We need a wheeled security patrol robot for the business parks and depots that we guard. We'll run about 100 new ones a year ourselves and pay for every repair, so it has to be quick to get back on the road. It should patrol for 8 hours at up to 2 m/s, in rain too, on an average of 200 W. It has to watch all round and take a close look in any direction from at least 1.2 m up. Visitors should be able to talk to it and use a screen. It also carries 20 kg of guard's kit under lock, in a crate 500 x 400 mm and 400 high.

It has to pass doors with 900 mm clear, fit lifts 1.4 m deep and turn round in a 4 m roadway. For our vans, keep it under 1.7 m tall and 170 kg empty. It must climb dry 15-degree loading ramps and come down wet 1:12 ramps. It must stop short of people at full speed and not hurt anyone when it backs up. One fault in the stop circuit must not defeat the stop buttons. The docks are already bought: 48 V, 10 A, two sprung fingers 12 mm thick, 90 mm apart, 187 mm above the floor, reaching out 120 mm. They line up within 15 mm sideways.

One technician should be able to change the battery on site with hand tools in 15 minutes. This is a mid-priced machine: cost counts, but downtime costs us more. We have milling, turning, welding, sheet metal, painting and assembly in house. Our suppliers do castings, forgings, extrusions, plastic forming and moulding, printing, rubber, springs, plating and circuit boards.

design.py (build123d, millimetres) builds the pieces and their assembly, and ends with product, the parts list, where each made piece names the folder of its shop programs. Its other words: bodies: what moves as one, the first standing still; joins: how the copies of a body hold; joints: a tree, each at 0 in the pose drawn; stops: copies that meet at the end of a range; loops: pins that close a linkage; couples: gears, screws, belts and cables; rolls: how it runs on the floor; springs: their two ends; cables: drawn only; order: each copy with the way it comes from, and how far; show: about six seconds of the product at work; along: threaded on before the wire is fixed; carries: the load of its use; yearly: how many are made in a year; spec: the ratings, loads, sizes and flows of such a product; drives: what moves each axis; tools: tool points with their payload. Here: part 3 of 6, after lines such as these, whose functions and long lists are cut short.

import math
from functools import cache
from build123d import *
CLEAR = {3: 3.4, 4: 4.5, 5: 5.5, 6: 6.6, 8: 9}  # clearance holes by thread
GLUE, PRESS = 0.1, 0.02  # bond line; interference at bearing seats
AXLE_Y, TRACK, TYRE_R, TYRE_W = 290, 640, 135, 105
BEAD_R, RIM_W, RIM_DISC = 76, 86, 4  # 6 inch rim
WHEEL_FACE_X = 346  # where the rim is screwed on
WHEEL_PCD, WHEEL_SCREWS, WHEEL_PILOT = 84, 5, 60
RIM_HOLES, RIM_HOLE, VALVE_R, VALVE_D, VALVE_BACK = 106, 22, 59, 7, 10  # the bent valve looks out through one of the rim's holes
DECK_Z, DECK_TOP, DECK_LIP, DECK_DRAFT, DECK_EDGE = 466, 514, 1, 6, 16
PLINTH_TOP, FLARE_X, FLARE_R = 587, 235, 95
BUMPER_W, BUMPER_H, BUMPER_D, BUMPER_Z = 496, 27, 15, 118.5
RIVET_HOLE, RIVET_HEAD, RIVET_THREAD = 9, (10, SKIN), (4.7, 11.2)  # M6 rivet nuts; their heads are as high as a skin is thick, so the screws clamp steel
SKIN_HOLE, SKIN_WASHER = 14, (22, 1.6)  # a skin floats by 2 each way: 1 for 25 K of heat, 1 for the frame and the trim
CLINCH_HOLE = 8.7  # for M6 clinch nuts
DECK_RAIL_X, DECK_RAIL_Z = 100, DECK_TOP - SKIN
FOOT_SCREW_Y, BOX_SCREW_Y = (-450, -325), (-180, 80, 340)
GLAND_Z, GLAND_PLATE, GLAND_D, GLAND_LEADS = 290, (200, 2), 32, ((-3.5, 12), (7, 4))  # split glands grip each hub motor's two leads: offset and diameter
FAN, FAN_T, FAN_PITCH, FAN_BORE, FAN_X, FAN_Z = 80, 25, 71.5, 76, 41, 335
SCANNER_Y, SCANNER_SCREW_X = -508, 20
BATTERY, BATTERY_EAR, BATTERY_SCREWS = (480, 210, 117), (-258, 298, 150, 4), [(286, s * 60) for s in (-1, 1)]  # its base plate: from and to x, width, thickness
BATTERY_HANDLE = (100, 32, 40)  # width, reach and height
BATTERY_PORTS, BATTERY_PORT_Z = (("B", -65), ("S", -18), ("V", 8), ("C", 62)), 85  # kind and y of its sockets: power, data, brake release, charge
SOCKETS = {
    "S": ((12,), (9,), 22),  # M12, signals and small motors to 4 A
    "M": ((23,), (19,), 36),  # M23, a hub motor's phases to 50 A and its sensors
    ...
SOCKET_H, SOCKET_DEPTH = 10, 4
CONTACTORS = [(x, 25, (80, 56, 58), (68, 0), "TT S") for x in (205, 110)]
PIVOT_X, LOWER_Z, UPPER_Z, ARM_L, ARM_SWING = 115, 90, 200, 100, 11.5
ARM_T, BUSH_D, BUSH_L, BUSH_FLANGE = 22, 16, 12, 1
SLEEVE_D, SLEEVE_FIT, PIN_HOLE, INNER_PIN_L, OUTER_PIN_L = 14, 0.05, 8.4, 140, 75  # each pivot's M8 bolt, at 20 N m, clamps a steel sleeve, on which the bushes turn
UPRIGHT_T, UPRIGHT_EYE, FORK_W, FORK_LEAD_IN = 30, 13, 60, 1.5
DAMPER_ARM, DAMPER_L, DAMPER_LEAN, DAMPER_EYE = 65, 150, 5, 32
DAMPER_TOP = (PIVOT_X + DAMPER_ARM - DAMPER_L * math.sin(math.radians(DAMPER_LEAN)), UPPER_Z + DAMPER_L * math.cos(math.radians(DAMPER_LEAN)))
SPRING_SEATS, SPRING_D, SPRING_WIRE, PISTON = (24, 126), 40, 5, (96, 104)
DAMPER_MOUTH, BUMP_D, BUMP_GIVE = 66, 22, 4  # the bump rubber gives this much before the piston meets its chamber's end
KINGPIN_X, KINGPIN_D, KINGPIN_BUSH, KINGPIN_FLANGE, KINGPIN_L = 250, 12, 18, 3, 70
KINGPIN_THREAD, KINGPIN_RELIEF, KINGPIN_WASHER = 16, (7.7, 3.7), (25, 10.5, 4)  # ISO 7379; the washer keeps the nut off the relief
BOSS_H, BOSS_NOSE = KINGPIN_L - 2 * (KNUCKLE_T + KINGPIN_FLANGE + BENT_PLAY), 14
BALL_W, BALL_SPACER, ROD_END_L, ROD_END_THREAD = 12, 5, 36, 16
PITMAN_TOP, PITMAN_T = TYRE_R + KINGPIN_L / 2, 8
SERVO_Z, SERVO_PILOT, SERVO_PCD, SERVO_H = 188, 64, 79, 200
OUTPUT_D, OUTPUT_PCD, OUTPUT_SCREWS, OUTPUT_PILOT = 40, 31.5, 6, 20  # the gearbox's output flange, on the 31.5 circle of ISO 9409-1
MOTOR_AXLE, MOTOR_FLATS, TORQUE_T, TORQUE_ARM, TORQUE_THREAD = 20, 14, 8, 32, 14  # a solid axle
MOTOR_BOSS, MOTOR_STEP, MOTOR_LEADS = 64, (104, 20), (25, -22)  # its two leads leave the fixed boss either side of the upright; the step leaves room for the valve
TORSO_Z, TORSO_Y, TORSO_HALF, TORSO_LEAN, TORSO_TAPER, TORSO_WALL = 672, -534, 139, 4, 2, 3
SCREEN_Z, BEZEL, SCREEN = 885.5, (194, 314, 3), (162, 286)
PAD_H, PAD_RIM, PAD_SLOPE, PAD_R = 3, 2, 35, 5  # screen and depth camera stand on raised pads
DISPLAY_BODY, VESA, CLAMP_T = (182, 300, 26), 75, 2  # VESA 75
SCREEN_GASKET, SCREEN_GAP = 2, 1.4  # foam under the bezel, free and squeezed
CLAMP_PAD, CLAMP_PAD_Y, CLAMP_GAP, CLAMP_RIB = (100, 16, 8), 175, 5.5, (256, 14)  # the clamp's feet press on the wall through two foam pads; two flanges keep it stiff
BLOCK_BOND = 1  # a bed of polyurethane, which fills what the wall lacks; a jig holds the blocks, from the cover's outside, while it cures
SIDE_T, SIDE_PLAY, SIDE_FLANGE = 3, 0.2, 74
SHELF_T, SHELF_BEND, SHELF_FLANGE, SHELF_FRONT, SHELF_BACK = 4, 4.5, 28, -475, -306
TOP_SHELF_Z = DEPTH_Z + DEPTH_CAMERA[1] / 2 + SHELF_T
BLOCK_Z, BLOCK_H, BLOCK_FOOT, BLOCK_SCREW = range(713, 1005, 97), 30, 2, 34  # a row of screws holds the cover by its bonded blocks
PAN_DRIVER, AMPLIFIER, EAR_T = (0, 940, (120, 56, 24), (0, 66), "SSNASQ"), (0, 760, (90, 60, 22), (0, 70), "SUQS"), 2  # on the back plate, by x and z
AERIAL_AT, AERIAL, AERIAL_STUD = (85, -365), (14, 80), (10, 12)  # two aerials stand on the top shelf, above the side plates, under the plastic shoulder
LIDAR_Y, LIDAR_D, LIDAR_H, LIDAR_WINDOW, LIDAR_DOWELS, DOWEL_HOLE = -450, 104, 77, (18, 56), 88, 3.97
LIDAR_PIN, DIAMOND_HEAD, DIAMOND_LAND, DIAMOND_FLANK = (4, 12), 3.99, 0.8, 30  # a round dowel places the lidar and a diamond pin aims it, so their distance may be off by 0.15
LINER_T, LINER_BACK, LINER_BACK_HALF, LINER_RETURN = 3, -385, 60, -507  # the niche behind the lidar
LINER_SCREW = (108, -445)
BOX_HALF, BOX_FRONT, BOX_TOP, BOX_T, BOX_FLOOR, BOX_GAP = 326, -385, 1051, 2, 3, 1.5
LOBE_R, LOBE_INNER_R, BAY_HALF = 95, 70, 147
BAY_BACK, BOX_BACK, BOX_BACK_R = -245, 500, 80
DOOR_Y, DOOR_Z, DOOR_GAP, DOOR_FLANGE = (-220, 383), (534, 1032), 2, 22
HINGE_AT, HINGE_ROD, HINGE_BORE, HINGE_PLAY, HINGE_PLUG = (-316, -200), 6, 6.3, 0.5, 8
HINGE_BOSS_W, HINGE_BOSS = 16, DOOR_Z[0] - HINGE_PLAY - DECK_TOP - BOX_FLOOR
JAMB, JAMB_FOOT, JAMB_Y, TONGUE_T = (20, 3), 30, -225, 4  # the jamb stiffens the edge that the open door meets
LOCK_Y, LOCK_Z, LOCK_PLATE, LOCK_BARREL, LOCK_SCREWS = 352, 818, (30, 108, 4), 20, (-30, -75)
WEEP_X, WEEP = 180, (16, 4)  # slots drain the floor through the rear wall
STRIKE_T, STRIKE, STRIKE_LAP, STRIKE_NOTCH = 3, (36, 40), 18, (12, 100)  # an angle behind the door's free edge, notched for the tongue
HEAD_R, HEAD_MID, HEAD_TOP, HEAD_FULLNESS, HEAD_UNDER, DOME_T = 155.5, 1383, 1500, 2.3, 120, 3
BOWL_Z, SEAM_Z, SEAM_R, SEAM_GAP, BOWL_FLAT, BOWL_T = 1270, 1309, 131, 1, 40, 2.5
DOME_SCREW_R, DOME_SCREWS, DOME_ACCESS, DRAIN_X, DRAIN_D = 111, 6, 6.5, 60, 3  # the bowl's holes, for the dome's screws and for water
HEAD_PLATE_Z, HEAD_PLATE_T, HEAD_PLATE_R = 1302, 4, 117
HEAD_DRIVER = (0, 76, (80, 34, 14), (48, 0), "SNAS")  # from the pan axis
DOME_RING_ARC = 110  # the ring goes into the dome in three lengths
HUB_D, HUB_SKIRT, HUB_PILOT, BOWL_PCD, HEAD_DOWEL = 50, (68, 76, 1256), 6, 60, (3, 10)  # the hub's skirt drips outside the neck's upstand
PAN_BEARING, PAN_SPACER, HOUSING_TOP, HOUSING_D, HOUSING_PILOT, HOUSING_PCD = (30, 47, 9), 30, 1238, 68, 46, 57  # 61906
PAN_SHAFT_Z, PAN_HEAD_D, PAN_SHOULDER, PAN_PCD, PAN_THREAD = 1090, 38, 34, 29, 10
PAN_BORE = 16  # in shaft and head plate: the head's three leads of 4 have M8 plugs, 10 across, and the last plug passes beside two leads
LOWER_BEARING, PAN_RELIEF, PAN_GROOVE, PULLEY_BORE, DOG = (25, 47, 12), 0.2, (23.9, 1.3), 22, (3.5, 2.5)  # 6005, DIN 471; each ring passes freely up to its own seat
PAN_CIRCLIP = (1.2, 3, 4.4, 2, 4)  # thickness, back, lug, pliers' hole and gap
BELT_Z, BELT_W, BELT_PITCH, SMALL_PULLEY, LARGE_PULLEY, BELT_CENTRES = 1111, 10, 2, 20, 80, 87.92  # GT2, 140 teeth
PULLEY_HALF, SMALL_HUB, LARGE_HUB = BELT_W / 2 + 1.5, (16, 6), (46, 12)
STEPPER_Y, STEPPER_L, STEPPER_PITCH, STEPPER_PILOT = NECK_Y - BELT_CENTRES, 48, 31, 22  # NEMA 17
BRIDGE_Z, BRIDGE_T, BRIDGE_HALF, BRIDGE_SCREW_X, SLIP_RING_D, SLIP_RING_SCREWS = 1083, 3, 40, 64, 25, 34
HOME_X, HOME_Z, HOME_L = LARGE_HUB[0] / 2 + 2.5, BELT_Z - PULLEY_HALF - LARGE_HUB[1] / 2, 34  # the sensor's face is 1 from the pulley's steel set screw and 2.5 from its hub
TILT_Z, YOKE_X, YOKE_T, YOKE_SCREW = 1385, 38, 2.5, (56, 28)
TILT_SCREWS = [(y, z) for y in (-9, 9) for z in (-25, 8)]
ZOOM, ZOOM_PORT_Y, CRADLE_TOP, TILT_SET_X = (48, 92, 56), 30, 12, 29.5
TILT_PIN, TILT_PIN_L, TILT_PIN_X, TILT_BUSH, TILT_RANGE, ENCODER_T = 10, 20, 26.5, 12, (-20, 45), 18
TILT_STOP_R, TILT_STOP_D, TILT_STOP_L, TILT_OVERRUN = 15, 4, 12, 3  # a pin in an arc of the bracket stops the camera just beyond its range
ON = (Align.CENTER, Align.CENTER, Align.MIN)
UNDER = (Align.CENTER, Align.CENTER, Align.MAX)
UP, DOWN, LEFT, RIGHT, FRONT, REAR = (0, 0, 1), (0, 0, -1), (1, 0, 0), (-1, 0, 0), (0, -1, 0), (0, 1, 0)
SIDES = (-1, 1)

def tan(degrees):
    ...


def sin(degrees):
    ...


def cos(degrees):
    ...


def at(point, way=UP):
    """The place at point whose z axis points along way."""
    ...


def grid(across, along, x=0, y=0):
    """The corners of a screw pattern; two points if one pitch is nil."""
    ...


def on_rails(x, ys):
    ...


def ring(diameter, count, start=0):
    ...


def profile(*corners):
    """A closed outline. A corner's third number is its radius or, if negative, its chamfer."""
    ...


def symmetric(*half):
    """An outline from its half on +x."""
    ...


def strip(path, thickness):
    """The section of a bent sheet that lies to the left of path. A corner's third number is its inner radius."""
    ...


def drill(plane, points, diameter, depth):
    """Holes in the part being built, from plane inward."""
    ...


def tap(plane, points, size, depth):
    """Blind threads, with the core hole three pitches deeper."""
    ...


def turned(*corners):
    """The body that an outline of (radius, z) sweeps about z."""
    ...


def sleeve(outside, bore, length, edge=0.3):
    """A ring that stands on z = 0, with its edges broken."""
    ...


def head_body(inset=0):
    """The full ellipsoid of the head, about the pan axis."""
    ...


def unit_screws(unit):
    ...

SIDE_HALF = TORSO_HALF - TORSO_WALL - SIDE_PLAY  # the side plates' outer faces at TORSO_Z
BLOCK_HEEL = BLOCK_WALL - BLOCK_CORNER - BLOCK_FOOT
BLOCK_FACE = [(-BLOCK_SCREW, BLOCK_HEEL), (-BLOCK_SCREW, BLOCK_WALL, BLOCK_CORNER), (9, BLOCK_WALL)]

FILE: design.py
def make_cover_block():
    """Bonded into the cover's rounded corner. It bears on a side plate at z = 0; its insert lies on z, and y points away from the cover's front."""
    with BuildPart() as block:
        with BuildSketch(Plane.YZ):
            add(profile(*BLOCK_FACE, (9, -14, 2), (10 - BLOCK_SCREW, BLOCK_HEEL, 2)))
        extrude(amount=BLOCK_H / 2, both=True)
        split(bisect_by=Plane.XY, keep=Keep.BOTTOM)
        drill(Plane.XY, [(0, 0)], 5, 10)
    return block.part


def make_block_bond():
    with BuildPart() as bed:
        with BuildSketch(Plane.YZ):
            add(strip(BLOCK_FACE, BLOCK_BOND))
        extrude(amount=BLOCK_H / 2, both=True)
        split(bisect_by=Plane.XY.offset(-BLOCK_BOND), keep=Keep.BOTTOM)
    return bed.part


def make_waist_liner():
    low, high, half = PLINTH_TOP, TORSO_Z - 1, TORSO_HALF - 1
    mouth, inside = half - LINER_T, SIDE_HALF - SIDE_T - 3
    with BuildPart() as liner:
        with BuildSketch(Plane.XY.offset(low)):
            add(symmetric((half, TORSO_Y), (half, LINER_RETURN - 1), (inside - 4, LINER_RETURN - 1), (LINER_BACK_HALF + 2, LINER_BACK + LINER_T)))
        extrude(amount=high - low)
        with BuildSketch(Plane.XY.offset(low)):  # the floor reaches past the walls, for its screws
            add(symmetric((inside - 4, LINER_RETURN - 1), (inside - 4, LINER_SCREW[1] + 10), (LINER_BACK_HALF + 2, LINER_BACK + LINER_T)))
        extrude(amount=LINER_T)
        with BuildSketch(Plane.XY.offset(low + LINER_T)):
            add(symmetric((mouth, TORSO_Y), (LINER_BACK_HALF, LINER_BACK, 20)))
        extrude(amount=high - low - 2 * LINER_T, mode=Mode.SUBTRACT)
        floor = Plane.XY.offset(low + LINER_T)
        drill(floor, [(0, LIDAR_Y)], CLEAR[6], LINER_T)
        drill(floor, grid(LIDAR_DOWELS, 0, y=LIDAR_Y) + grid(2 * LINER_SCREW[0], 0, y=LINER_SCREW[1]), CLEAR[4], LINER_T)
        drill(Plane.XZ.offset(-LINER_BACK), [(0, low + 13)], 14, LINER_T)  # the lidar's lead
    return liner.part


def make_screen_clamp():
    """Lies behind the cover, its feet on z = 0."""
    depth, half, foot = DISPLAY_BODY[2] - SCREEN_GAP - PAD_H - TORSO_WALL - CLAMP_GAP, DISPLAY_BODY[1] / 2 + 6, CLAMP_PAD_Y + CLAMP_PAD[1] / 2 + 1
    side, (rib, height) = VESA / 2 + 15, CLAMP_RIB
    with BuildPart() as clamp:
        with BuildSketch(Plane.YZ):
            add(strip([(foot, 0), (half, 0, 2), (half, -depth, 2), (-half, -depth, 2), (-half, 0, 2), (-foot, 0)], CLAMP_T))
        extrude(amount=side, both=True)
        with BuildSketch(Plane.XZ):
            add(strip([(side + 3 * CLAMP_T, -depth - height), (side + 3 * CLAMP_T, -depth, 2), (-side - 3 * CLAMP_T, -depth, 2), (-side - 3 * CLAMP_T, -depth - height)], CLAMP_T))
        extrude(amount=rib / 2, both=True)
        drill(Plane.XY.offset(-depth), grid(VESA, VESA), CLEAR[4], CLAMP_T)
    return clamp.part


def make_clamp_pad():  # drawn at its free thickness
    with BuildPart() as pad:
        Box(*CLAMP_PAD, align=ON)
    return pad.part


def make_screen_gasket():
    """Under the bezel, which lies on z = 0; drawn at its free thickness."""
    with BuildPart() as gasket:
        with BuildSketch():
            RectangleRounded(BEZEL[0], BEZEL[1], 8)
            RectangleRounded(DISPLAY_BODY[0] + 2, DISPLAY_BODY[1] + 2, 5, mode=Mode.SUBTRACT)
        extrude(amount=-SCREEN_GASKET)
    return gasket.part


# ---------------------------------------------------------------- pan and tilt; built about the pan axis
UPPER_BEARING_Z = HOUSING_TOP - PAN_BEARING[2]
LOWER_BEARING_Z = UPPER_BEARING_Z - PAN_SPACER - LOWER_BEARING[2]
SHAFT_DOWEL_AT, PLATE_DOWEL_AT = (PAN_PCD / 2, 0), (-PAN_PCD / 2, 0)


def make_pan_housing():
    seat, foot = PAN_BEARING[1] / 2, TOP_SHELF_Z - SHELF_T + 0.3
    with BuildPart() as housing:
        add(turned((20, foot, -0.3), (HOUSING_PILOT / 2, foot, -0.5), (HOUSING_PILOT / 2, TOP_SHELF_Z), (HOUSING_D / 2, TOP_SHELF_Z, -0.5), (HOUSING_D / 2, HOUSING_TOP, -0.8),
                   (seat, HOUSING_TOP, -0.8), (seat, LOWER_BEARING_Z), (20, LOWER_BEARING_Z)))
        tap(Plane.XY.offset(HOUSING_TOP), ring(HOUSING_PCD, 3, 90), 4, PAN_THREAD)
        tap(at((0, 0, TOP_SHELF_Z), DOWN), ring(HOUSING_PCD, 4, 45), 4, PAN_THREAD)
    return housing.part


def make_pan_spacer():
    return sleeve(PAN_BEARING[1] - 0.2, 41, PAN_SPACER, 0.5)


def make_pan_shaft():
    """It steps down from the head to the pulley: each bearing and the pulley has a short seat and a shoulder."""
    upper, lower, pulley = (PAN_BEARING[0] + PRESS / 2) / 2, (LOWER_BEARING[0] + PRESS / 2) / 2, PULLEY_BORE / 2 - 0.015
    waist, tail, groove, clip = (PAN_BEARING[0] - PAN_RELIEF) / 2, (LOWER_BEARING[0] - PAN_RELIEF) / 2, PAN_GROOVE[0] / 2, LOWER_BEARING_Z - PAN_GROOVE[1]
    shoulder, collar = LOWER_BEARING_Z + LOWER_BEARING[2], BELT_Z + PULLEY_HALF
    with BuildPart() as shaft:
        add(turned((PAN_BORE / 2, PAN_SHAFT_Z, -0.5), (pulley, PAN_SHAFT_Z, -0.8), (pulley, collar), (tail, collar, -0.2), (tail, clip - 3), (lower, clip - 2), (lower, clip),
                   (groove, clip), (groove, LOWER_BEARING_Z), (lower, LOWER_BEARING_Z), (lower, shoulder), (waist, shoulder, -0.2), (waist, UPPER_BEARING_Z - 1), (upper, UPPER_BEARING_Z),
                   (upper, HOUSING_TOP), (PAN_SHOULDER / 2, HOUSING_TOP, -0.3), (PAN_SHOULDER / 2, HOUSING_TOP + 3),
                   (PAN_HEAD_D / 2, HOUSING_TOP + 3, -0.5), (PAN_HEAD_D / 2, BOWL_Z, -0.5), (PAN_BORE / 2, BOWL_Z, -0.5)))
        tap(Plane.XY.offset(BOWL_Z), ring(PAN_PCD, 4, 45), 4, PAN_THREAD + 1)
        drill(Plane.XY.offset(BOWL_Z), [SHAFT_DOWEL_AT], HEAD_DOWEL[0] - 0.03, HEAD_DOWEL[1] / 2 + 2)
        drill(at((pulley, 0, HOME_Z), LEFT), [(0, 0)], DOG[0] + 0.1, pulley)  # the pulley's dog-point screw clocks the home flag to the head
    return shaft.part


def make_head_hub():
    """It is centred on the shaft's head and screwed down on its end, metal to metal; the bowl only lies on its flange."""
    (inner, outer, low), bore, pilot, ceiling = HUB_SKIRT, (PAN_BORE + 4) / 2, PAN_HEAD_D / 2 + 0.02, BOWL_Z - HUB_PILOT
    with BuildPart() as hub:
        add(turned((inner / 2, low, -0.5), (outer / 2, low, -0.5), (outer / 2, BOWL_Z, -0.5), (HUB_D / 2, BOWL_Z), (HUB_D / 2, HEAD_PLATE_Z, -0.5), (bore, HEAD_PLATE_Z, -0.5),
                   (bore, BOWL_Z), (pilot, BOWL_Z), (pilot, ceiling, -0.5), (inner / 2, ceiling)))
        drill(Plane.XY.offset(HEAD_PLATE_Z), ring(PAN_PCD, 4, 45), CLEAR[4], HEAD_PLATE_Z - BOWL_Z)
        drill(Plane.XY.offset(BOWL_Z), ring(BOWL_PCD, 4), 3, HUB_PILOT)
        drill(Plane.XY.offset(HEAD_PLATE_Z), [PLATE_DOWEL_AT], HEAD_DOWEL[0] - 0.03, HEAD_DOWEL[1] - HEAD_PLATE_T + 2)
        drill(at((0, 0, BOWL_Z), DOWN), [SHAFT_DOWEL_AT], HEAD_DOWEL[0] + 0.03, HEAD_DOWEL[1] / 2 + 2)
    return hub.part

def make_slip_ring_bridge():
    under, floor, foot = TOP_SHELF_Z - SHELF_T, BRIDGE_Z + BRIDGE_T, BRIDGE_SCREW_X + 8
    with BuildPart() as bridge:
        with BuildSketch(Plane.XZ):
            add(strip([(foot, under), (BRIDGE_HALF, under, 3), (BRIDGE_HALF, floor, 3), (-BRIDGE_HALF, floor, 3), (-BRIDGE_HALF, under, 3), (-foot, under)], BRIDGE_T))
        extrude(amount=18, both=True)
        drill(Plane.XY.offset(under), grid(2 * BRIDGE_SCREW_X, 0), CLEAR[4], BRIDGE_T)
        drill(Plane.XY.offset(floor), [(0, 0)], PAN_BORE + 3, BRIDGE_T)
        drill(Plane.XY.offset(floor), grid(SLIP_RING_SCREWS, 0), 3, BRIDGE_T)
        drill(at((BRIDGE_HALF + BRIDGE_T, 0, HOME_Z), LEFT), [(0, 0)], 8.4, BRIDGE_T)
    return bridge.part


def make_head_plate():
    with BuildPart() as plate:
        with BuildSketch():
            Circle(HEAD_PLATE_R)
            Circle(PAN_BORE / 2, mode=Mode.SUBTRACT)
            with Locations((0, -66)):
                SlotOverall(100, 40, mode=Mode.SUBTRACT)
        extrude(amount=HEAD_PLATE_T)
        top = Plane.XY.offset(HEAD_PLATE_T)
        drill(top, ring(PAN_PCD, 4, 45), CLEAR[4], HEAD_PLATE_T)
        drill(top, [PLATE_DOWEL_AT], HEAD_DOWEL[0] + 0.1, HEAD_PLATE_T)
        drill(top, ring(2 * DOME_SCREW_R, DOME_SCREWS, 90), CLEAR[3], HEAD_PLATE_T)
        drill(top, grid(2 * YOKE_SCREW[0], 2 * YOKE_SCREW[1]), 4, HEAD_PLATE_T)
        drill(top, unit_screws(HEAD_DRIVER), CLEAR[4], HEAD_PLATE_T)
    return plate.part


def make_dome_ring():
    """One of its three lengths, about +x."""
    low, high = HEAD_PLATE_Z + HEAD_PLATE_T, SEAM_Z + 11
    with BuildPart() as hoop:
        with BuildSketch(Plane.XZ.rotated((0, 0, -DOME_RING_ARC / 2))):
            add(profile((DOME_SCREW_R - 6, low), (SEAM_R - 10, low), (SEAM_R - 5, SEAM_Z + 2), (SEAM_R + 2, SEAM_Z + 2), (SEAM_R + 2, high), (DOME_SCREW_R + 13, high),
                        (DOME_SCREW_R + 5, high - 4), (DOME_SCREW_R - 6, high - 4)))
        revolve(axis=Axis.Z, revolution_arc=DOME_RING_ARC)
        add(head_body(DOME_T + GLUE), mode=Mode.INTERSECT)
        drill(Plane.XY.offset(high), ring(2 * DOME_SCREW_R, DOME_SCREWS, -30)[:2], 4, high - low)  # for inserts
    return hoop.part


def make_tilt_bracket():
    """The tilt axis lies on x; the inner face on x = 0."""
    floor, foot = HEAD_PLATE_Z + HEAD_PLATE_T - TILT_Z, YOKE_SCREW[0] - YOKE_X
    with BuildPart() as bracket:
        with BuildSketch(Plane.XZ):
            add(strip([(0, 18), (0, floor, 2.5), (foot + 9, floor)], YOKE_T))
        extrude(amount=YOKE_SCREW[1] + 9, both=True)
        with BuildSketch(Plane.YZ):
            Rectangle(100, 120)
            add(symmetric((50, -60), (YOKE_SCREW[1] + 9, -60), (16, 17, 10)), mode=Mode.SUBTRACT)
        extrude(amount=YOKE_T, mode=Mode.SUBTRACT)
        with BuildSketch(Plane.YZ):
            with BuildLine(mode=Mode.PRIVATE) as swing:
                CenterArc((0, 0), TILT_STOP_R, TILT_RANGE[0] - TILT_OVERRUN - 90, TILT_RANGE[1] - TILT_RANGE[0] + 2 * TILT_OVERRUN)
            SlotArc(swing.edge(), TILT_STOP_D + 0.6)
        extrude(amount=YOKE_T, mode=Mode.SUBTRACT)
        drill(Plane.YZ.offset(YOKE_T), [(0, 0)], TILT_BUSH, YOKE_T)
        drill(Plane.YZ.offset(YOKE_T), TILT_SCREWS, CLEAR[3], YOKE_T)
        drill(Plane.XY.offset(floor + YOKE_T), grid(0, 2 * YOKE_SCREW[1], x=foot), CLEAR[4], YOKE_T)
    return bracket.part


def make_camera_cradle():
    """The tilt axis lies on x."""
    inner, outer, floor = ZOOM[0] / 2 + 0.5, YOKE_X - 3.5, -ZOOM[2] / 2
    with BuildPart() as cradle:
        with BuildSketch(Plane.YZ):
            add(symmetric((20, floor - 5, 2), (13, CRADLE_TOP, 10)))
        extrude(amount=outer, both=True)
        Cylinder(7.5, 2 * (YOKE_X - BUSH_FLANGE - 0.3), rotation=(0, 90, 0))
        with Locations((0, 0, floor)):
            Box(2 * inner, 60, 60, align=ON, mode=Mode.SUBTRACT)
        with BuildSketch(Plane.YZ):  # a D for the motor's shaft
            Circle(3.1)
            with Locations((0, 2.55)):
                Rectangle(8, 2, align=(Align.CENTER, Align.MIN), mode=Mode.SUBTRACT)
        extrude(amount=YOKE_X, mode=Mode.SUBTRACT)
        drill(Plane.XY.offset(CRADLE_TOP), [(TILT_SET_X, 0)], 4, 5)  # for an insert
        drill(Plane.XY.offset(CRADLE_TOP), [(TILT_SET_X, 0)], CLEAR[3], CRADLE_TOP)
        drill(at((-YOKE_X, 0, 0), RIGHT), [(0, 0)], TILT_PIN + 2 * GLUE, YOKE_X - TILT_PIN_X)
        drill(at((-YOKE_X, 0, -TILT_STOP_R), RIGHT), [(0, 0)], TILT_STOP_D + 2 * GLUE, TILT_STOP_L - 2)
        drill(Plane.XY.offset(floor), grid(24, 0), CLEAR[3], 5)
    return cradle.part


# ---------------------------------------------------------------- box
def box_plan(inset):
    return symmetric((BAY_HALF + inset, BAY_BACK + inset), (BAY_HALF + inset, BOX_FRONT + inset, LOBE_INNER_R - inset), (BOX_HALF - inset, BOX_FRONT + inset, LOBE_R - inset),
        (BOX_HALF - inset, BOX_BACK - inset, BOX_BACK_R - inset))


WALL_Z = (DECK_TOP + BOX_GAP, BOX_TOP - BOX_T)


@cache
def make_box_wall():
    path = [(BAY_HALF, BAY_BACK), (BAY_HALF, BOX_FRONT, LOBE_INNER_R - BOX_T), (BOX_HALF, BOX_FRONT, LOBE_R - BOX_T), (BOX_HALF, BOX_BACK, BOX_BACK_R - BOX_T), (0.05, BOX_BACK)]
    with BuildPart() as wall:
        with BuildSketch(Plane.XY.offset(WALL_Z[0])):
            add(strip(path, BOX_T))
        extrude(amount=WALL_Z[1] - WALL_Z[0])
        with BuildSketch(Plane.XZ.offset(-BOX_BACK)):
            with Locations((WEEP_X, WALL_Z[0])):
                RectangleRounded(WEEP[0], 2 * (DECK_TOP + BOX_FLOOR + WEEP[1] - WALL_Z[0]), 2)
        extrude(amount=BOX_T, mode=Mode.SUBTRACT)
    return wall.part


def door_outline(grow):
    (front, back), (low, high) = DOOR_Y, DOOR_Z
    return profile((front - grow, low - grow, 3), (back + grow, low - grow, 3), (back + grow, high + grow, 3), (front - grow, high + grow, 3))


def make_door_wall():
    with BuildPart() as wall:
        add(mirror(make_box_wall(), Plane.YZ, mode=Mode.PRIVATE))
        with BuildSketch(Plane.YZ.offset(-BOX_HALF)):
            add(door_outline(DOOR_GAP))
        extrude(amount=BOX_T, mode=Mode.SUBTRACT)
    return wall.part


def make_bay_panel():  # behind the torso
    with BuildPart() as panel:
        with Locations((0, BAY_BACK, WALL_Z[0])):
            Box(2 * (BAY_HALF + BOX_T), BOX_T, WALL_Z[1] - WALL_Z[0], align=(Align.CENTER, Align.MIN, Align.MIN))
    return panel.part


def make_box_floor():
    with BuildPart() as floor:
        with BuildSketch(Plane.XY.offset(DECK_TOP)):
            add(box_plan(BOX_T + 0.1))
        extrude(amount=BOX_FLOOR)
        drill(Plane.XY.offset(DECK_TOP + BOX_FLOOR), on_rails(DECK_RAIL_X, BOX_SCREW_Y), CLEAR[6], BOX_FLOOR)
    return floor.part


def make_box_roof():
    with BuildPart() as roof:
        with BuildSketch(Plane.XY.offset(BOX_TOP)):
            add(box_plan(0))
        extrude(amount=-BOX_T)
        drill(Plane.XY.offset(BOX_TOP), [HINGE_AT], CLEAR[8], BOX_T)
    return roof.part


def make_door():
    inside, (low, high) = DOOR_FLANGE - BOX_HALF, DOOR_Z
    with BuildPart() as door:
        with BuildSketch(Plane.XZ.offset(-DOOR_Y[1])):
            add(strip([(inside, high), (-BOX_HALF, high, 2.5), (-BOX_HALF, low, 2.5), (inside, low)], BOX_T))
        extrude(amount=DOOR_Y[1] - DOOR_Y[0])
        drill(Plane.XY.offset(high), [HINGE_AT], HINGE_BORE, high - low)
        skin = Plane.YZ.offset(BOX_T - BOX_HALF)
        drill(skin, [(LOCK_Y, LOCK_Z)], LOCK_BARREL + 0.4, BOX_T)
        drill(skin, [(LOCK_Y, LOCK_Z + z) for z in LOCK_SCREWS], CLEAR[4], BOX_T)
    return door.part


def make_hinge_boss():
    with BuildPart() as boss:
        Box(HINGE_BOSS_W, HINGE_BOSS_W, HINGE_BOSS, align=ON)
        drill(Plane.XY.offset(HINGE_BOSS), [(0, 0)], HINGE_BORE, HINGE_BOSS)
        tap(Plane.XY.offset(HINGE_BOSS), [(0, 0)], 8, HINGE_PLUG - 0.5)
    return boss.part


def make_hinge_rod():
    with BuildPart() as rod:
        Cylinder(HINGE_ROD / 2, BOX_TOP - DECK_TOP - BOX_FLOOR - HINGE_PLUG, align=ON)
    return rod.part


def make_door_jamb():  # from floor to roof
    (width, thickness), height = JAMB, WALL_Z[1] - DECK_TOP - BOX_FLOOR
    with BuildPart() as jamb:
        with BuildSketch(Plane.YZ):
            add(strip([(-JAMB_FOOT, 0), (0, 0, 3.5), (0, height, 3.5), (-JAMB_FOOT, height)], thickness))
        extrude(amount=width)
    return jamb.part


def make_door_strike():
    """Its face lies on x = 0, the back of its leg on y = 0."""
    with BuildPart() as strike:
        with BuildSketch():
            add(strip([(0, STRIKE[0]), (0, 0, 3.5), (STRIKE[1], 0)], STRIKE_T))
        extrude(amount=(DOOR_Z[1] - DOOR_Z[0]) / 2 - 12, both=True)
        with Locations((0, 0, LOCK_Z - sum(DOOR_Z) / 2)):
            Box(2 * STRIKE[1], 2 * STRIKE_NOTCH[0], STRIKE_NOTCH[1], mode=Mode.SUBTRACT)
    return strike.part


def make_lock_tongue():
    with BuildPart() as tongue:
        with BuildSketch():
            with Locations((12, 0)):
                SlotOverall(46, 20)
            Rectangle(8.2, 8.2, mode=Mode.SUBTRACT)
        extrude(amount=TONGUE_T)
    return tongue.part


# ---------------------------------------------------------------- standard parts
def screw(size, length, head, height, key, crown):
    """The bearing face lies on z = 0, the shank below it."""
    with BuildPart() as body:
        add(turned((0, -length), (size / 2, -length, -0.1 * size), (size / 2, 0), (head / 2, 0), (head / 2, height, crown), (0, height)))
        with BuildSketch(Plane.XY.offset(height)):
            RegularPolygon(key / 2, 6, major_radius=False)
        extrude(amount=-0.55 * height, mode=Mode.SUBTRACT)
    return body.part


@cache
def make_cap_screw(size, length):  # ISO 4762
    head, key = {3: (5.5, 2.5), 4: (7, 3), 5: (8.5, 4), 6: (10, 5), 8: (13, 6)}[size]
    return screw(size, length, head, size, key, -0.1 * size)


@cache
def make_button_screw(size, length):  # ISO 7380
    head, key = {3: (5.7, 2), 4: (7.6, 2.5), 5: (9.5, 3), 6: (10.5, 4)}[size]
    return screw(size, length, head, 0.55 * size, key, 0.42 * size)


@cache
def make_tapping_screw(length):
    with BuildPart() as body:
        add(turned((0, -length), (0.3, -length), (1.45, 2.3 - length), (1.45, 0), (2.75, 0), (2.75, 2.4, 1), (0, 2.4)))
        for turn in (0, 90):
            with Locations(Pos(0, 0, 2.4) * Rot(0, 0, turn)):
                Box(3, 0.6, 1.3, align=UNDER, mode=Mode.SUBTRACT)
    return body.part


def make_kingpin():  # ISO 7379
    with BuildPart() as body:
        add(screw(10, KINGPIN_L + KINGPIN_THREAD, 18, 8, 6, -0.8))
        Cylinder(KINGPIN_D / 2 - 0.015, KINGPIN_L, align=UNDER)
        with Locations((0, 0, -KINGPIN_L - KINGPIN_RELIEF[1])):
            add(make_ring(KINGPIN_D, *KINGPIN_RELIEF), mode=Mode.SUBTRACT)
    return body.part


@cache
def make_skin_screw():
    """M6 x 16; its captive washer lies on z = 0."""
    with BuildPart() as body:
        with Locations((0, 0, SKIN_WASHER[1])):
            add(make_button_screw(6, 16))
        Cylinder(SKIN_WASHER[0] / 2, SKIN_WASHER[1], align=ON)
    return body.part


def make_contact_screw():  # ISO 7050, 2.9 x 13; the head's top lies on z = 0
    with BuildPart() as body:
        add(turned((0, -13), (0.3, -13), (1.45, -10.7), (1.45, -1.55), (2.75, -0.25), (2.75, 0), (0, 0)))
        with PolarLocations(0, 2, angular_range=180):
            Box(2.6, 0.6, 1.2, align=UNDER, mode=Mode.SUBTRACT)
    return body.part


@cache
def make_nut(size, flats, height, collar=0):
    """A hexagon nut on z = 0; with a collar, one with a nylon insert."""
    with BuildPart() as nut:
        with BuildSketch():
            RegularPolygon(flats / 2, 6, major_radius=False)
        extrude(amount=height)
        if collar:
            Cylinder(0.47 * flats, height + collar, align=ON)
        Cylinder(size / 2, height + collar, align=ON, mode=Mode.SUBTRACT)
    return nut.part


def make_lock_nut(size):  # ISO 10511
    return make_nut(size, *{4: (7, 3.2, 1.8), 8: (13, 6.8, 2.4), 10: (16, 8.4, 3), 20: (30, 18, 6)}[size])


@cache
def make_ring(outside, bore, height):
    """A washer or spacer, on z = 0."""
    with BuildPart() as body:
        with BuildSketch():
            Circle(outside / 2)
            Circle(bore / 2, mode=Mode.SUBTRACT)
        extrude(amount=height)
    return body.part


@cache
def make_insert(size, length):
    with BuildPart() as insert:
        Cylinder(size / 2 + 0.5, length, align=UNDER)
        drill(Plane.XY, [(0, 0)], size, length)
    return insert.part


def make_rivet_nut():  # the sheet lies under z = 0; drawn at its set length without the fold
    (head, height), (neck, length) = RIVET_HEAD, RIVET_THREAD
    return turned((3.6, height), (head / 2, height), (head / 2, 0), (RIVET_HOLE / 2, 0), (RIVET_HOLE / 2, -length, -0.4), (3, -length), (3, -neck), (3.6, -neck))


def make_clinch_nut():  # M6
    return turned((3, -0.9), (CLINCH_HOLE / 2, -0.9), (CLINCH_HOLE / 2, 0), (5.5, 0), (5.5, 4), (3, 4))


def make_gland():
    """Its flange lies on z = 0, its thread below; its two halves and its slit insert are drawn as one."""
    with BuildPart() as gland:
        add(turned((0, -12), (GLAND_D / 2, -12, -0.7), (GLAND_D / 2, 0), (21, 0), (21, 3), (17, 3), (17, 20, 3), (0, 20)))
        with BuildSketch(Plane.XY.offset(3)):
            RegularPolygon(18, 6, major_radius=False)
        extrude(amount=10)
        for x, d in GLAND_LEADS:
            drill(Plane.XY.offset(20), [(x, 0)], d + 0.2, 32)
    return gland.part


def make_clip(size, tab):
    """A rubber-lined P-clip: its tab lies on z = 0 round the screw, its loop toward +x."""
    outside, bore, width = size
    with BuildPart() as clip:
        with BuildSketch(Plane.XZ):
            with Locations((tab, outside / 2)):
                Circle(outside / 2)
            add(profile((-7, 0), (tab, 0), (tab, EAR_T), (-7, EAR_T)))
            with Locations((tab, outside / 2)):
                Circle(bore / 2, mode=Mode.SUBTRACT)
        extrude(amount=width / 2, both=True)
        drill(Plane.XY.offset(EAR_T), [(0, 0)], CLEAR[4], EAR_T)
    return clip.part


@cache
def make_dowel(diameter, length):
    return turned((0, 0), (diameter / 2, 0, -0.1 * diameter), (diameter / 2, length, -0.1 * diameter), (0, length))


def make_diamond_pin():
    """A round shank under a head that bears on two lands, which lie on the y axis."""
    (diameter, length), land = LIDAR_PIN, DIAMOND_LAND / 2
    crest = math.sqrt((DIAMOND_HEAD / 2) ** 2 - land**2)
    with BuildPart() as pin:
        add(make_dowel(diameter, length))
        with BuildSketch(Plane.XY.offset(SHELF_T)):
            Circle(diameter)
            with BuildSketch(mode=Mode.SUBTRACT):
                add(symmetric((land, -diameter), (land, -crest), (land + crest * tan(DIAMOND_FLANK), 0), (land, crest), (land, diameter)))
                Circle(DIAMOND_HEAD / 2, mode=Mode.INTERSECT)
        extrude(amount=length, mode=Mode.SUBTRACT)
    return pin.part


@cache
def make_bush(bore, outside, length, flange, thickness):
    """The flange's underside lies on z = 0, the body below it."""
    return turned((bore / 2 + 0.02, thickness - length), (outside / 2, thickness - length, -0.4), (outside / 2, 0), (flange / 2, 0), (flange / 2, thickness), (bore / 2 + 0.02, thickness))


@cache
def make_inner_ring(bearing, land):
    return sleeve(land, bearing[0], bearing[2], 0.6)


@cache
def make_outer_ring(bearing, land):
    """With its balls and its two seals."""
    outside, width, lip = bearing[1] / 2, bearing[2], land / 2 + 0.3
    return turned((lip, 0.5), (outside - 3.5, 0.5), (outside - 3.5, 0), (outside, 0, -0.6), (outside, width, -0.6), (outside - 3.5, width), (outside - 3.5, width - 0.5), (lip, width - 0.5))


def make_circlip(outside, bore, thickness):
    with BuildPart() as clip:
        add(make_ring(outside, bore, thickness))
        Box(outside, 5, thickness, align=(Align.MIN, Align.CENTER, Align.MIN), mode=Mode.SUBTRACT)
    return clip.part


def make_shaft_circlip():
    """DIN 471, sprung into its groove: it thins toward its two lugs."""
    (thickness, back, lug, hole, gap), inner = PAN_CIRCLIP, PAN_GROOVE[0] / 2
    across = (gap + lug) / 2
    with BuildPart() as clip:
        with BuildSketch() as flat:
            with Locations((0, 0.2 * back)):
                Circle(inner + 0.8 * back)
            with Locations(*grid(2 * across, 0, y=-0.6 * inner)):
                Rectangle(lug, inner + lug, align=(Align.CENTER, Align.MAX))
            Circle(inner + lug, mode=Mode.INTERSECT)
            Circle(inner, mode=Mode.SUBTRACT)
            Rectangle(gap, inner + 2 * lug, align=(Align.CENTER, Align.MAX), mode=Mode.SUBTRACT)
            fillet(flat.vertices(), 0.15 * back)
            with Locations(*grid(2 * across, 0, y=-math.sqrt((inner + lug - hole) ** 2 - across**2))):
                Circle(hole / 2, mode=Mode.SUBTRACT)
        extrude(amount=thickness)
    return clip.part


@cache
def make_grommet(hole, panel):
    """The panel lies under z = 0."""
    bore, lip = hole / 2 - 2, hole / 2 + 2
    return turned((bore, 1.5, 0.6), (lip, 1.5, 1), (lip, 0), (hole / 2, 0), (hole / 2, -panel), (lip - 1.2, -panel), (hole / 2 - 0.5, -panel - 2), (bore, -panel - 2, 0.6))


def make_flange_nut():  # DIN 6926, M12
    with BuildPart() as nut:
        add(make_nut(12, 18, 12, 4))
        add(turned((6, 0), (13, 0), (13, 1.8), (9, 3.5), (6, 3.5)))
    return nut.part


def make_rod_end():
    """The ball's bore lies on z, the shank along x."""
    with BuildPart() as body:
        Cylinder(11, 9)
        shank = at((ROD_END_L, 0, 0), LEFT)
        with Locations(shank):
            Cylinder(6.25, ROD_END_L - 10, align=UNDER)
        with BuildSketch(Plane(shank)):
            RegularPolygon(7, 6, major_radius=False)
        extrude(amount=-5)
        drill(shank, [(0, 0)], 8, ROD_END_THREAD)
        Sphere(7.97, mode=Mode.SUBTRACT)
    return body.part


def make_rod_end_ball():
    with BuildPart() as ball:
        Sphere(7.94)
        Box(16, 16, BALL_W, mode=Mode.INTERSECT)
        Cylinder(4, BALL_W, mode=Mode.SUBTRACT)
    return ball.part


# ---------------------------------------------------------------- bought units: wheels, motors, dampers
def make_tyre():
    """About z, centred on z = 0."""
    half, bead = TYRE_W / 2, RIM_W / 2 - 3
    outside = [(BEAD_R, bead), (BEAD_R + 8.5, bead), (BEAD_R + 10, half - 5, 3), (BEAD_R + 26, half + 0.6, 30), (TYRE_R - 7, half - 4, 22), (TYRE_R, 12, 60)]
    inside = [(BEAD_R, bead - 7), (BEAD_R + 12, bead - 5), (BEAD_R + 27, half - 6, 14), (TYRE_R - 13, half - 12, 12), (TYRE_R - 9, 10)]
    both = lambda side: side + [(c[0], -c[1], *c[2:]) for c in reversed(side)]
    with BuildPart() as tyre:
        add(turned(*both(outside), *both(inside)[::-1]))
        with Locations((0, 0, -15), (0, 0, 12)):  # two ribs' grooves
            add(make_ring(2 * TYRE_R + 4, 2 * TYRE_R - 8, 3), mode=Mode.SUBTRACT)
        sipes = [Rot(0, 0, 12 * k + 3 * side) * Pos(TYRE_R, 0, side * 38) * Rot(0, -side * 20, 0) for k in range(30) for side in SIDES]
        with Locations(*sipes):
            Box(18, 3, 40, mode=Mode.SUBTRACT)
    return tyre.part


def make_rim():
    """About z, centred on z = 0, with its outer side and its cap toward +z."""
    half, face, barrel = RIM_W / 2, WHEEL_FACE_X - TRACK / 2, BEAD_R - 3.5
    with BuildPart() as rim:
        add(turned((barrel, -half), (BEAD_R + 8, -half, 1), (BEAD_R + 8, 3 - half), (BEAD_R, 3 - half), (BEAD_R, half - 3), (BEAD_R + 8, half - 3), (BEAD_R + 8, half, 1), (barrel, half, 2),
                   (barrel - 3, face + RIM_DISC, 4), (34, face + RIM_DISC), (30, half, 5), (0, half), (0, half - 2), (27, half - 2), (WHEEL_PILOT / 2, face + RIM_DISC + 0.5),
                       (WHEEL_PILOT / 2, face), (barrel, face)))
        drill(Plane.XY.offset(face + RIM_DISC), ring(WHEEL_PCD, WHEEL_SCREWS), CLEAR[6], RIM_DISC)
        drill(Plane.XY.offset(face + RIM_DISC), ring(RIM_HOLES, WHEEL_SCREWS, 180 / WHEEL_SCREWS), RIM_HOLE, RIM_DISC)
        with Locations(Rot(0, 0, 180 / WHEEL_SCREWS) * Pos(VALVE_R, 0, face - VALVE_BACK)):  # the inner tube's valve
            Cylinder(VALVE_D / 2 - 0.5, BEAD_R - 1 - VALVE_R, rotation=(0, 90, 0), align=ON)
            with Locations((0, 0, -VALVE_D / 2)):
                Cylinder(VALVE_D / 2, half - face + VALVE_BACK, align=ON)
    return rim.part


MOTOR_BACK = KINGPIN_X + BOSS_NOSE - WHEEL_FACE_X  # the axle's shoulder, from the wheel's face
MOTOR_GRIP = PIVOT_X + ARM_L - UPRIGHT_EYE - WHEEL_FACE_X  # the upright's inner face
MOTOR_END = MOTOR_GRIP - TORQUE_T - 28


def make_motor_stator():
    """Axle, windings and brake of a hub motor; the wheel's face lies on z = 0. The torque plate sits on the flats, short of the thread."""
    axle, seat, boss = MOTOR_AXLE / 2, MOTOR_AXLE / 2 - 0.03, MOTOR_BOSS / 2
    with BuildPart() as stator:
        add(turned((0, MOTOR_END), (axle, MOTOR_END, -1), (axle, MOTOR_GRIP), (seat, MOTOR_GRIP), (seat, MOTOR_BACK), (boss, MOTOR_BACK), (boss, -68), (44, -68), (44, -56), (63, -56),
                   (63, -26), (36, -26), (36, -10), (10, -10), (10, -3), (0, -3)))
        with Locations(*[(s * (MOTOR_FLATS / 2 + 2), 0, MOTOR_GRIP + 2) for s in SIDES]):
            Box(4, MOTOR_AXLE, 40, align=UNDER, mode=Mode.SUBTRACT)
    return stator.part


def make_motor_rotor():
    pilot, boss, nose, step = WHEEL_PILOT / 2 - 0.05, MOTOR_BOSS / 2 + 0.05, MOTOR_STEP[0] / 2, -MOTOR_STEP[1]
    with BuildPart() as rotor:
        add(turned((boss, -77), (70, -77, 5), (70, step, 3), (nose, step), (nose, 0, 2), (pilot, 0), (pilot, RIM_DISC, -0.8), (0, RIM_DISC), (0, -2.9), (10.05, -2.9), (10.05, -9),
                   (37, -9), (37, step - 4), (64, step - 4), (64, -69), (boss, -69)))
        drill(Plane.XY, ring(WHEEL_PCD, WHEEL_SCREWS), 6, 14)
    return rotor.part


def damper_length(swing):
    eye = (PIVOT_X + DAMPER_ARM * cos(swing), UPPER_Z + DAMPER_ARM * sin(swing))
    return math.dist(eye, DAMPER_TOP)


def damper_eye(z):
    with BuildPart() as eye:
        with BuildSketch(Plane.XZ):
            with Locations((0, z)):
                Circle(11)
                Circle(SLEEVE_D / 2 + 0.01, mode=Mode.SUBTRACT)
        extrude(amount=DAMPER_EYE / 2, both=True)
    return eye.part


@cache
def make_damper_body():
    """The lower eye lies at the origin. The chamber's floor stops the piston in droop."""
    floor, roof = PISTON[0] + DAMPER_L - damper_length(-ARM_SWING), PISTON[1] + DAMPER_L - damper_length(ARM_SWING) + BUMP_GIVE
    seat = SPRING_SEATS[1]
    with BuildPart() as body:
        add(turned((4.05, DAMPER_MOUTH), (12, DAMPER_MOUTH, -1), (12, seat - 6), (14.5, seat - 6), (14.5, seat), (22, seat), (22, seat + 6, -1), (8, seat + 6), (8, DAMPER_L - 7.5), (0, DAMPER_L - 7.5), (0, roof),
            (9, roof), (9, floor), (4.05, floor)))
        add(damper_eye(DAMPER_L))
    return body.part


@cache
def make_damper_rod():
    seat = SPRING_SEATS[0]
    with BuildPart() as rod:
        add(turned((0, 7.5), (8, 7.5), (8, seat - 4), (21, seat - 4, -1), (21, seat), (14.5, seat), (14.5, seat + 5), (4, seat + 5), (4, PISTON[0]), (8.95, PISTON[0]), (8.95, PISTON[1]),
            (0, PISTON[1])))
        add(damper_eye(0))
    return rod.part


def make_damper_spring():
    return make_ring(SPRING_D, SPRING_D - 2 * SPRING_WIRE, SPRING_SEATS[1] - SPRING_SEATS[0])


@cache
def make_bump_rubber():
    """On the rod's spring seat, in the damper's coordinates."""
    low, high = SPRING_SEATS[0] + 5, DAMPER_MOUTH - DAMPER_L + damper_length(ARM_SWING)
    return turned((4, low), (BUMP_D / 2, low), (BUMP_D / 2, high, 4), (4, high))


def socket(kind, place):
    """A socket of that kind, standing at place on the part being built. A key shows in its mouth."""
    outside, mouth, _ = SOCKETS[kind]
    shape = lambda size: Circle(size[0] / 2) if len(size) == 1 else Rectangle(*size)
    with BuildSketch(Plane(place)) as body:
        shape(outside)
    extrude(body.sketch, amount=SOCKET_H)
    with BuildSketch(Plane(place).offset(SOCKET_H)) as hollow:
        shape(mouth)
        if kind != "T":
            with Locations((mouth[0] / 2, 0)):
                Rectangle(1.6, 1.5, mode=Mode.SUBTRACT)
    extrude(hollow.sketch, amount=-SOCKET_DEPTH, mode=Mode.SUBTRACT)


def socket_points(size, rows):
    """Rows of sockets, from a case's -y edge inward: their kinds and places."""
    points, y = [], 2 - size[1] / 2
    for row in rows.split():
        rooms = [SOCKETS[kind][2] for kind in row]
        points += [(kind, sum(rooms[:k]) + (rooms[k] - sum(rooms)) / 2, y + max(rooms) / 2) for k, kind in enumerate(row)]
        y += max(rooms)
    return points


def sockets(size, rows):
    for kind, x, y in socket_points(size, rows):
        socket(kind, Pos(x, y, size[2]))


SERVO_HEAD = (0, 0, (62, 76, SERVO_H), None, "SV")


def make_servo_case():
    """Planetary reducer, motor and driver; the flange lies on z = 0."""
    bore = OUTPUT_D / 2 + 0.05
    with BuildPart() as case:
        add(turned((bore, -8), (SERVO_PILOT / 2, -8, -0.5), (SERVO_PILOT / 2, 0), (45, 0, -0.5), (45, 10, -0.5), (31, 10), (31, 66), (0, 66), (0, 20), (bore, 20)))
        with BuildSketch(Plane.XY.offset(66)):
            RectangleRounded(62, 62, 7)
        extrude(amount=SERVO_H - 96)
        with Locations((0, 0, SERVO_H)):
            Box(*SERVO_HEAD[2][:2], 30, align=UNDER)
        sockets(SERVO_HEAD[2], SERVO_HEAD[4])
        drill(at((0, 0, 0), DOWN), ring(SERVO_PCD, 4, 45), 5, 10)
    return case.part


OUTPUT_Z = PITMAN_TOP - SERVO_Z


def make_servo_output():
    pilot = OUTPUT_PILOT / 2 - 0.03
    with BuildPart() as output:
        add(turned((0, OUTPUT_Z - 4), (pilot, OUTPUT_Z - 4, -0.5), (pilot, OUTPUT_Z), (OUTPUT_D / 2, OUTPUT_Z, -0.5), (OUTPUT_D / 2, 19.9), (0, 19.9)))
        drill(at((0, 0, OUTPUT_Z), DOWN), ring(OUTPUT_PCD, OUTPUT_SCREWS), 5, 10)
    return output.part


def make_stepper():  # NEMA 17; the flange lies on z = 0, the body above it
    with BuildPart() as body:
        Box(42.3, 42.3, STEPPER_L, align=ON)
        chamfer(body.edges().filter_by(Axis.Z), 4.5)
        Cylinder(STEPPER_PILOT / 2, 2, align=UNDER)
        drill(at((0, 0, -2), DOWN), [(0, 0)], 5.1, 12)
        drill(at((0, 0, 0), DOWN), grid(STEPPER_PITCH, STEPPER_PITCH), 3, 4.5)
    return body.part


def make_d_shaft(diameter, inside, length, flat):
    """A motor's shaft that points down from z = 0, with a flat toward +x."""
    with BuildPart() as shaft:
        add(turned((0, -length), (diameter / 2, -length, -0.3), (diameter / 2, inside), (0, inside)))
        with Locations((diameter - 0.5, 0, -length)):
            Box(diameter, diameter, flat, align=ON, mode=Mode.SUBTRACT)
    return shaft.part


def make_pulley(teeth, bore, hub, hub_length, screw_size):
    """GT2, with the teeth centred on z = 0, the hub above, and a thread for a set screw toward +x."""
    tip = teeth * BELT_PITCH / (2 * math.pi) - 0.254
    with BuildPart() as pulley:
        with BuildSketch():
            Circle(tip)
            with PolarLocations(tip, teeth):
                Rectangle(1.5, 1.25, mode=Mode.SUBTRACT)
        extrude(amount=PULLEY_HALF, both=True)
        with Locations(*[(0, 0, s * (PULLEY_HALF - 0.5)) for s in SIDES]):
            Cylinder(tip + 1.8, 1)
        with Locations((0, 0, PULLEY_HALF)):
            Cylinder(hub / 2, hub_length, align=ON)
        Cylinder(bore / 2, 60, mode=Mode.SUBTRACT)
        drill(at((hub / 2, 0, PULLEY_HALF + hub_length / 2), LEFT), [(0, 0)], screw_size, hub / 2)
    return pulley.part


def make_set_screw(size, length):  # ISO 4026
    with BuildPart() as body:
        add(turned((0, -length), (size / 2, -length, -0.15 * size), (size / 2, 0), (0, 0)))
        with BuildSketch():
            RegularPolygon(size / 4, 6, major_radius=False)
        extrude(amount=-size / 2, mode=Mode.SUBTRACT)
    return body.part


def make_dog_screw():  # ISO 4028, M5 x 16
    with BuildPart() as body:
        add(make_set_screw(5, 16 - DOG[1]))
        with Locations((0, 0, -16)):
            Cylinder(DOG[0] / 2, DOG[1], align=ON)
    return body.part


def make_belt():
    """Round the large pulley at the origin and the small one on +x; drawn to its tooth roots."""
    large, small = [n * BELT_PITCH / (2 * math.pi) for n in (LARGE_PULLEY, SMALL_PULLEY)]
    lean = math.degrees(math.asin((large - small) / BELT_CENTRES))
    with BuildPart() as belt:
        with BuildSketch():
            for grow, mode in ((0.6, Mode.ADD), (-0.254, Mode.SUBTRACT)):
                a, b = [[(x + (r + grow) * sin(lean), s * (r + grow) * cos(lean)) for s in SIDES] for x, r in ((0, large), (BELT_CENTRES, small))]
                with BuildLine():
                    ThreePointArc(a[0], (-large - grow, 0), a[1])
                    Line(a[1], b[1])
                    ThreePointArc(b[1], (BELT_CENTRES + small + grow, 0), b[0])
                    Line(b[0], a[0])
                make_face(mode=mode)
        extrude(amount=BELT_W / 2, both=True)
    return belt.part


def make_tilt_motor():
    """A worm gear motor 46 x 32: its face lies on x = 0, its shaft on the x axis, its motor hangs below."""
    with BuildPart() as motor:
        with BuildSketch(Plane.YZ):
            with Locations((0, -8.5)):
                RectangleRounded(32, 46, 3)
        extrude(amount=25)
        with Locations(at((0, 0, 0), RIGHT)):
            Cylinder(5, 0.8, align=ON)
        with Locations((12.5, 0, -31.5)):
            Cylinder(12.2, 39, align=UNDER)  # motor and encoder
        drill(Plane.YZ.offset(25), [(0, 0)], 6.1, 30)
        drill(Plane.YZ.offset(5), TILT_SCREWS, 3, 5)
    return motor.part


def make_tilt_encoder():
    """Its face lies on x = 0; it reads the magnet on the tilt pin's end across an air gap."""
    with BuildPart() as encoder:
        with BuildSketch(Plane.YZ):
            with Locations((0, -8.5)):
                RectangleRounded(28, 44, 3)
        extrude(amount=ENCODER_T)
        drill(at((0, 0, 0), RIGHT), [(0, 0)], TILT_BUSH + 1, 10.5)
        drill(Plane.YZ.offset(5), TILT_SCREWS, 3, 5)
    return encoder.part


SLIP_RISE = PAN_SHAFT_Z + 10 - BRIDGE_Z

def make_slip_ring():
    """The flange lies under z = 0."""
    with BuildPart() as body:
        with BuildSketch():
            SlotOverall(SLIP_RING_SCREWS + 10, SLIP_RING_D + 4)
        extrude(amount=-2.5)
        Cylinder(SLIP_RING_D / 2, 36, align=UNDER)
        drill(Plane.XY, [(0, 0)], PAN_BORE, 20)
        drill(Plane.XY, grid(SLIP_RING_SCREWS, 0), CLEAR[3], 2.5)
    return body.part


def make_slip_ring_rotor():
    return turned((0, -19.9), (PAN_BORE / 2 - 0.05, -19.9), (PAN_BORE / 2 - 0.05, SLIP_RISE, -0.5), (0, SLIP_RISE))


# ---------------------------------------------------------------- bought units: electrics and sensors
def make_unit(size, pitch, ports="", fins=0, thread=4):
    """A cased unit on z = 0, with threads in its underside and sockets on its top."""
    with BuildPart() as case:
        with BuildSketch():
            RectangleRounded(size[0], size[1], 4)
        extrude(amount=size[2])
        if fins:
            with Locations((0, socket_points(size, ports)[-1][2] + size[1] / 2 + 12, size[2])), GridLocations(size[0] / (fins + 1), 0, fins, 1):
                Box(size[0] / (fins + 1) / 2, size[1], size[2] / 4, align=UNDER, mode=Mode.SUBTRACT)
        sockets(size, ports)
        if pitch:
            drill(at((0, 0, 0), DOWN), grid(*pitch), thread, 8)
    return case.part


def make_eared_unit(size, pitch, ports, fins=0):
    """The same with two ears, screwed on from the sockets' side."""
    with BuildPart() as case:
        add(make_unit(size, None, ports, fins))
        with BuildSketch():
            RectangleRounded(size[0] - 16, pitch[1] + 10, 3)
            with Locations(*grid(*pitch)):
                Circle(CLEAR[4] / 2, mode=Mode.SUBTRACT)
        extrude(amount=EAR_T)
    return case.part


def make_aerial():
    """Its foot lies on z = 0; its lead leaves through the stud."""
    (across, height), (stud, length) = AERIAL, AERIAL_STUD
    return turned((0, -length), (stud / 2, -length, -0.5), (stud / 2, 0), (across / 2, 0), (across / 2, 15), (across / 2 - 2, height, 4), (0, height))


def make_contactor():
    size, pitch, ports = CONTACTORS[0][2:]
    with BuildPart() as body:
        add(make_unit((size[0], size[1], 10), pitch))
        with BuildSketch():
            RectangleRounded(size[1], size[1], 8)
        extrude(amount=size[2])
        sockets(size, ports)
    return body.part


def make_battery():
    """Its handle and sockets face the service opening."""
    (far, near, width, thickness), (span, reach, z), end = BATTERY_EAR, BATTERY_HANDLE, BATTERY[0] / 2
    with BuildPart() as pack:
        Box(*BATTERY, align=ON)
        fillet(pack.edges().filter_by(Axis.Z), 8)
        with BuildSketch():
            with Locations(((far + near) / 2, 0)):
                RectangleRounded(near - far, width, 6)
        extrude(amount=thickness)
        with BuildSketch(Plane.XY.offset(z)):
            add(strip([(end, -span / 2), (end + reach, -span / 2, 5), (end + reach, span / 2, 5), (end, span / 2)], 8))
        extrude(amount=5, both=True)
        for kind, y in BATTERY_PORTS:
            socket(kind, at((end, y, BATTERY_PORT_Z), LEFT))
        drill(Plane.XY.offset(thickness), BATTERY_SCREWS, CLEAR[6], thickness)
    return pack.part


def make_fan():
    with BuildPart() as fan:
        with BuildSketch():
            RectangleRounded(FAN, FAN, 4)
            Circle(FAN_BORE / 2, mode=Mode.SUBTRACT)
            Rectangle(FAN - 1, 3)
            Rectangle(3, FAN - 1)
        extrude(amount=FAN_T)
        drill(Plane.XY.offset(FAN_T - 2), [(0, 0)], FAN_BORE, FAN_T - 4)
        Cylinder(17, FAN_T, align=ON)
        for guard in (48, 62):
            with Locations((0, 0, 0), (0, 0, FAN_T - 2)):
                add(make_ring(guard + 2, guard - 2, 2))
        with Locations(*[Rot(0, 0, 360 * k / 7) * Pos(26, 0, FAN_T / 2) * Rot(35, 0, 0) for k in range(7)]):
            Box(21, 18, 1)
        drill(Plane.XY.offset(FAN_T), grid(FAN_PITCH, FAN_PITCH), 4.3, FAN_T)
    return fan.part


def make_scanner():
    with BuildPart() as scanner:
        add(make_unit((54, 54, 15), (2 * SCANNER_SCREW_X, 0), thread=3))
    return scanner.part


def make_scanner_window():
    return turned((0, 15), (17, 15), (24, 30), (24, 39, 2), (0, 39))


def make_scanner_light():
    with BuildPart() as light:
        with Locations(at((14, -27, 6), FRONT)):
            Cylinder(3, 1.5, align=ON)
    return light.part


def make_safety_edge():
    """A rubber profile with its contact strips inside; its back lies on y = 0."""
    with BuildPart() as edge:
        with BuildSketch(Plane.YZ):
            add(profile((0, -BUMPER_H / 2), (0, BUMPER_H / 2), (-BUMPER_D, BUMPER_H / 2, 8), (-BUMPER_D, -BUMPER_H / 2, 8)))
        extrude(amount=BUMPER_W / 2, both=True)
        fillet([e for e in edge.edges() if abs(e.center().X) > BUMPER_W / 4 and e.center().Y < -1], 4)
    return edge.part
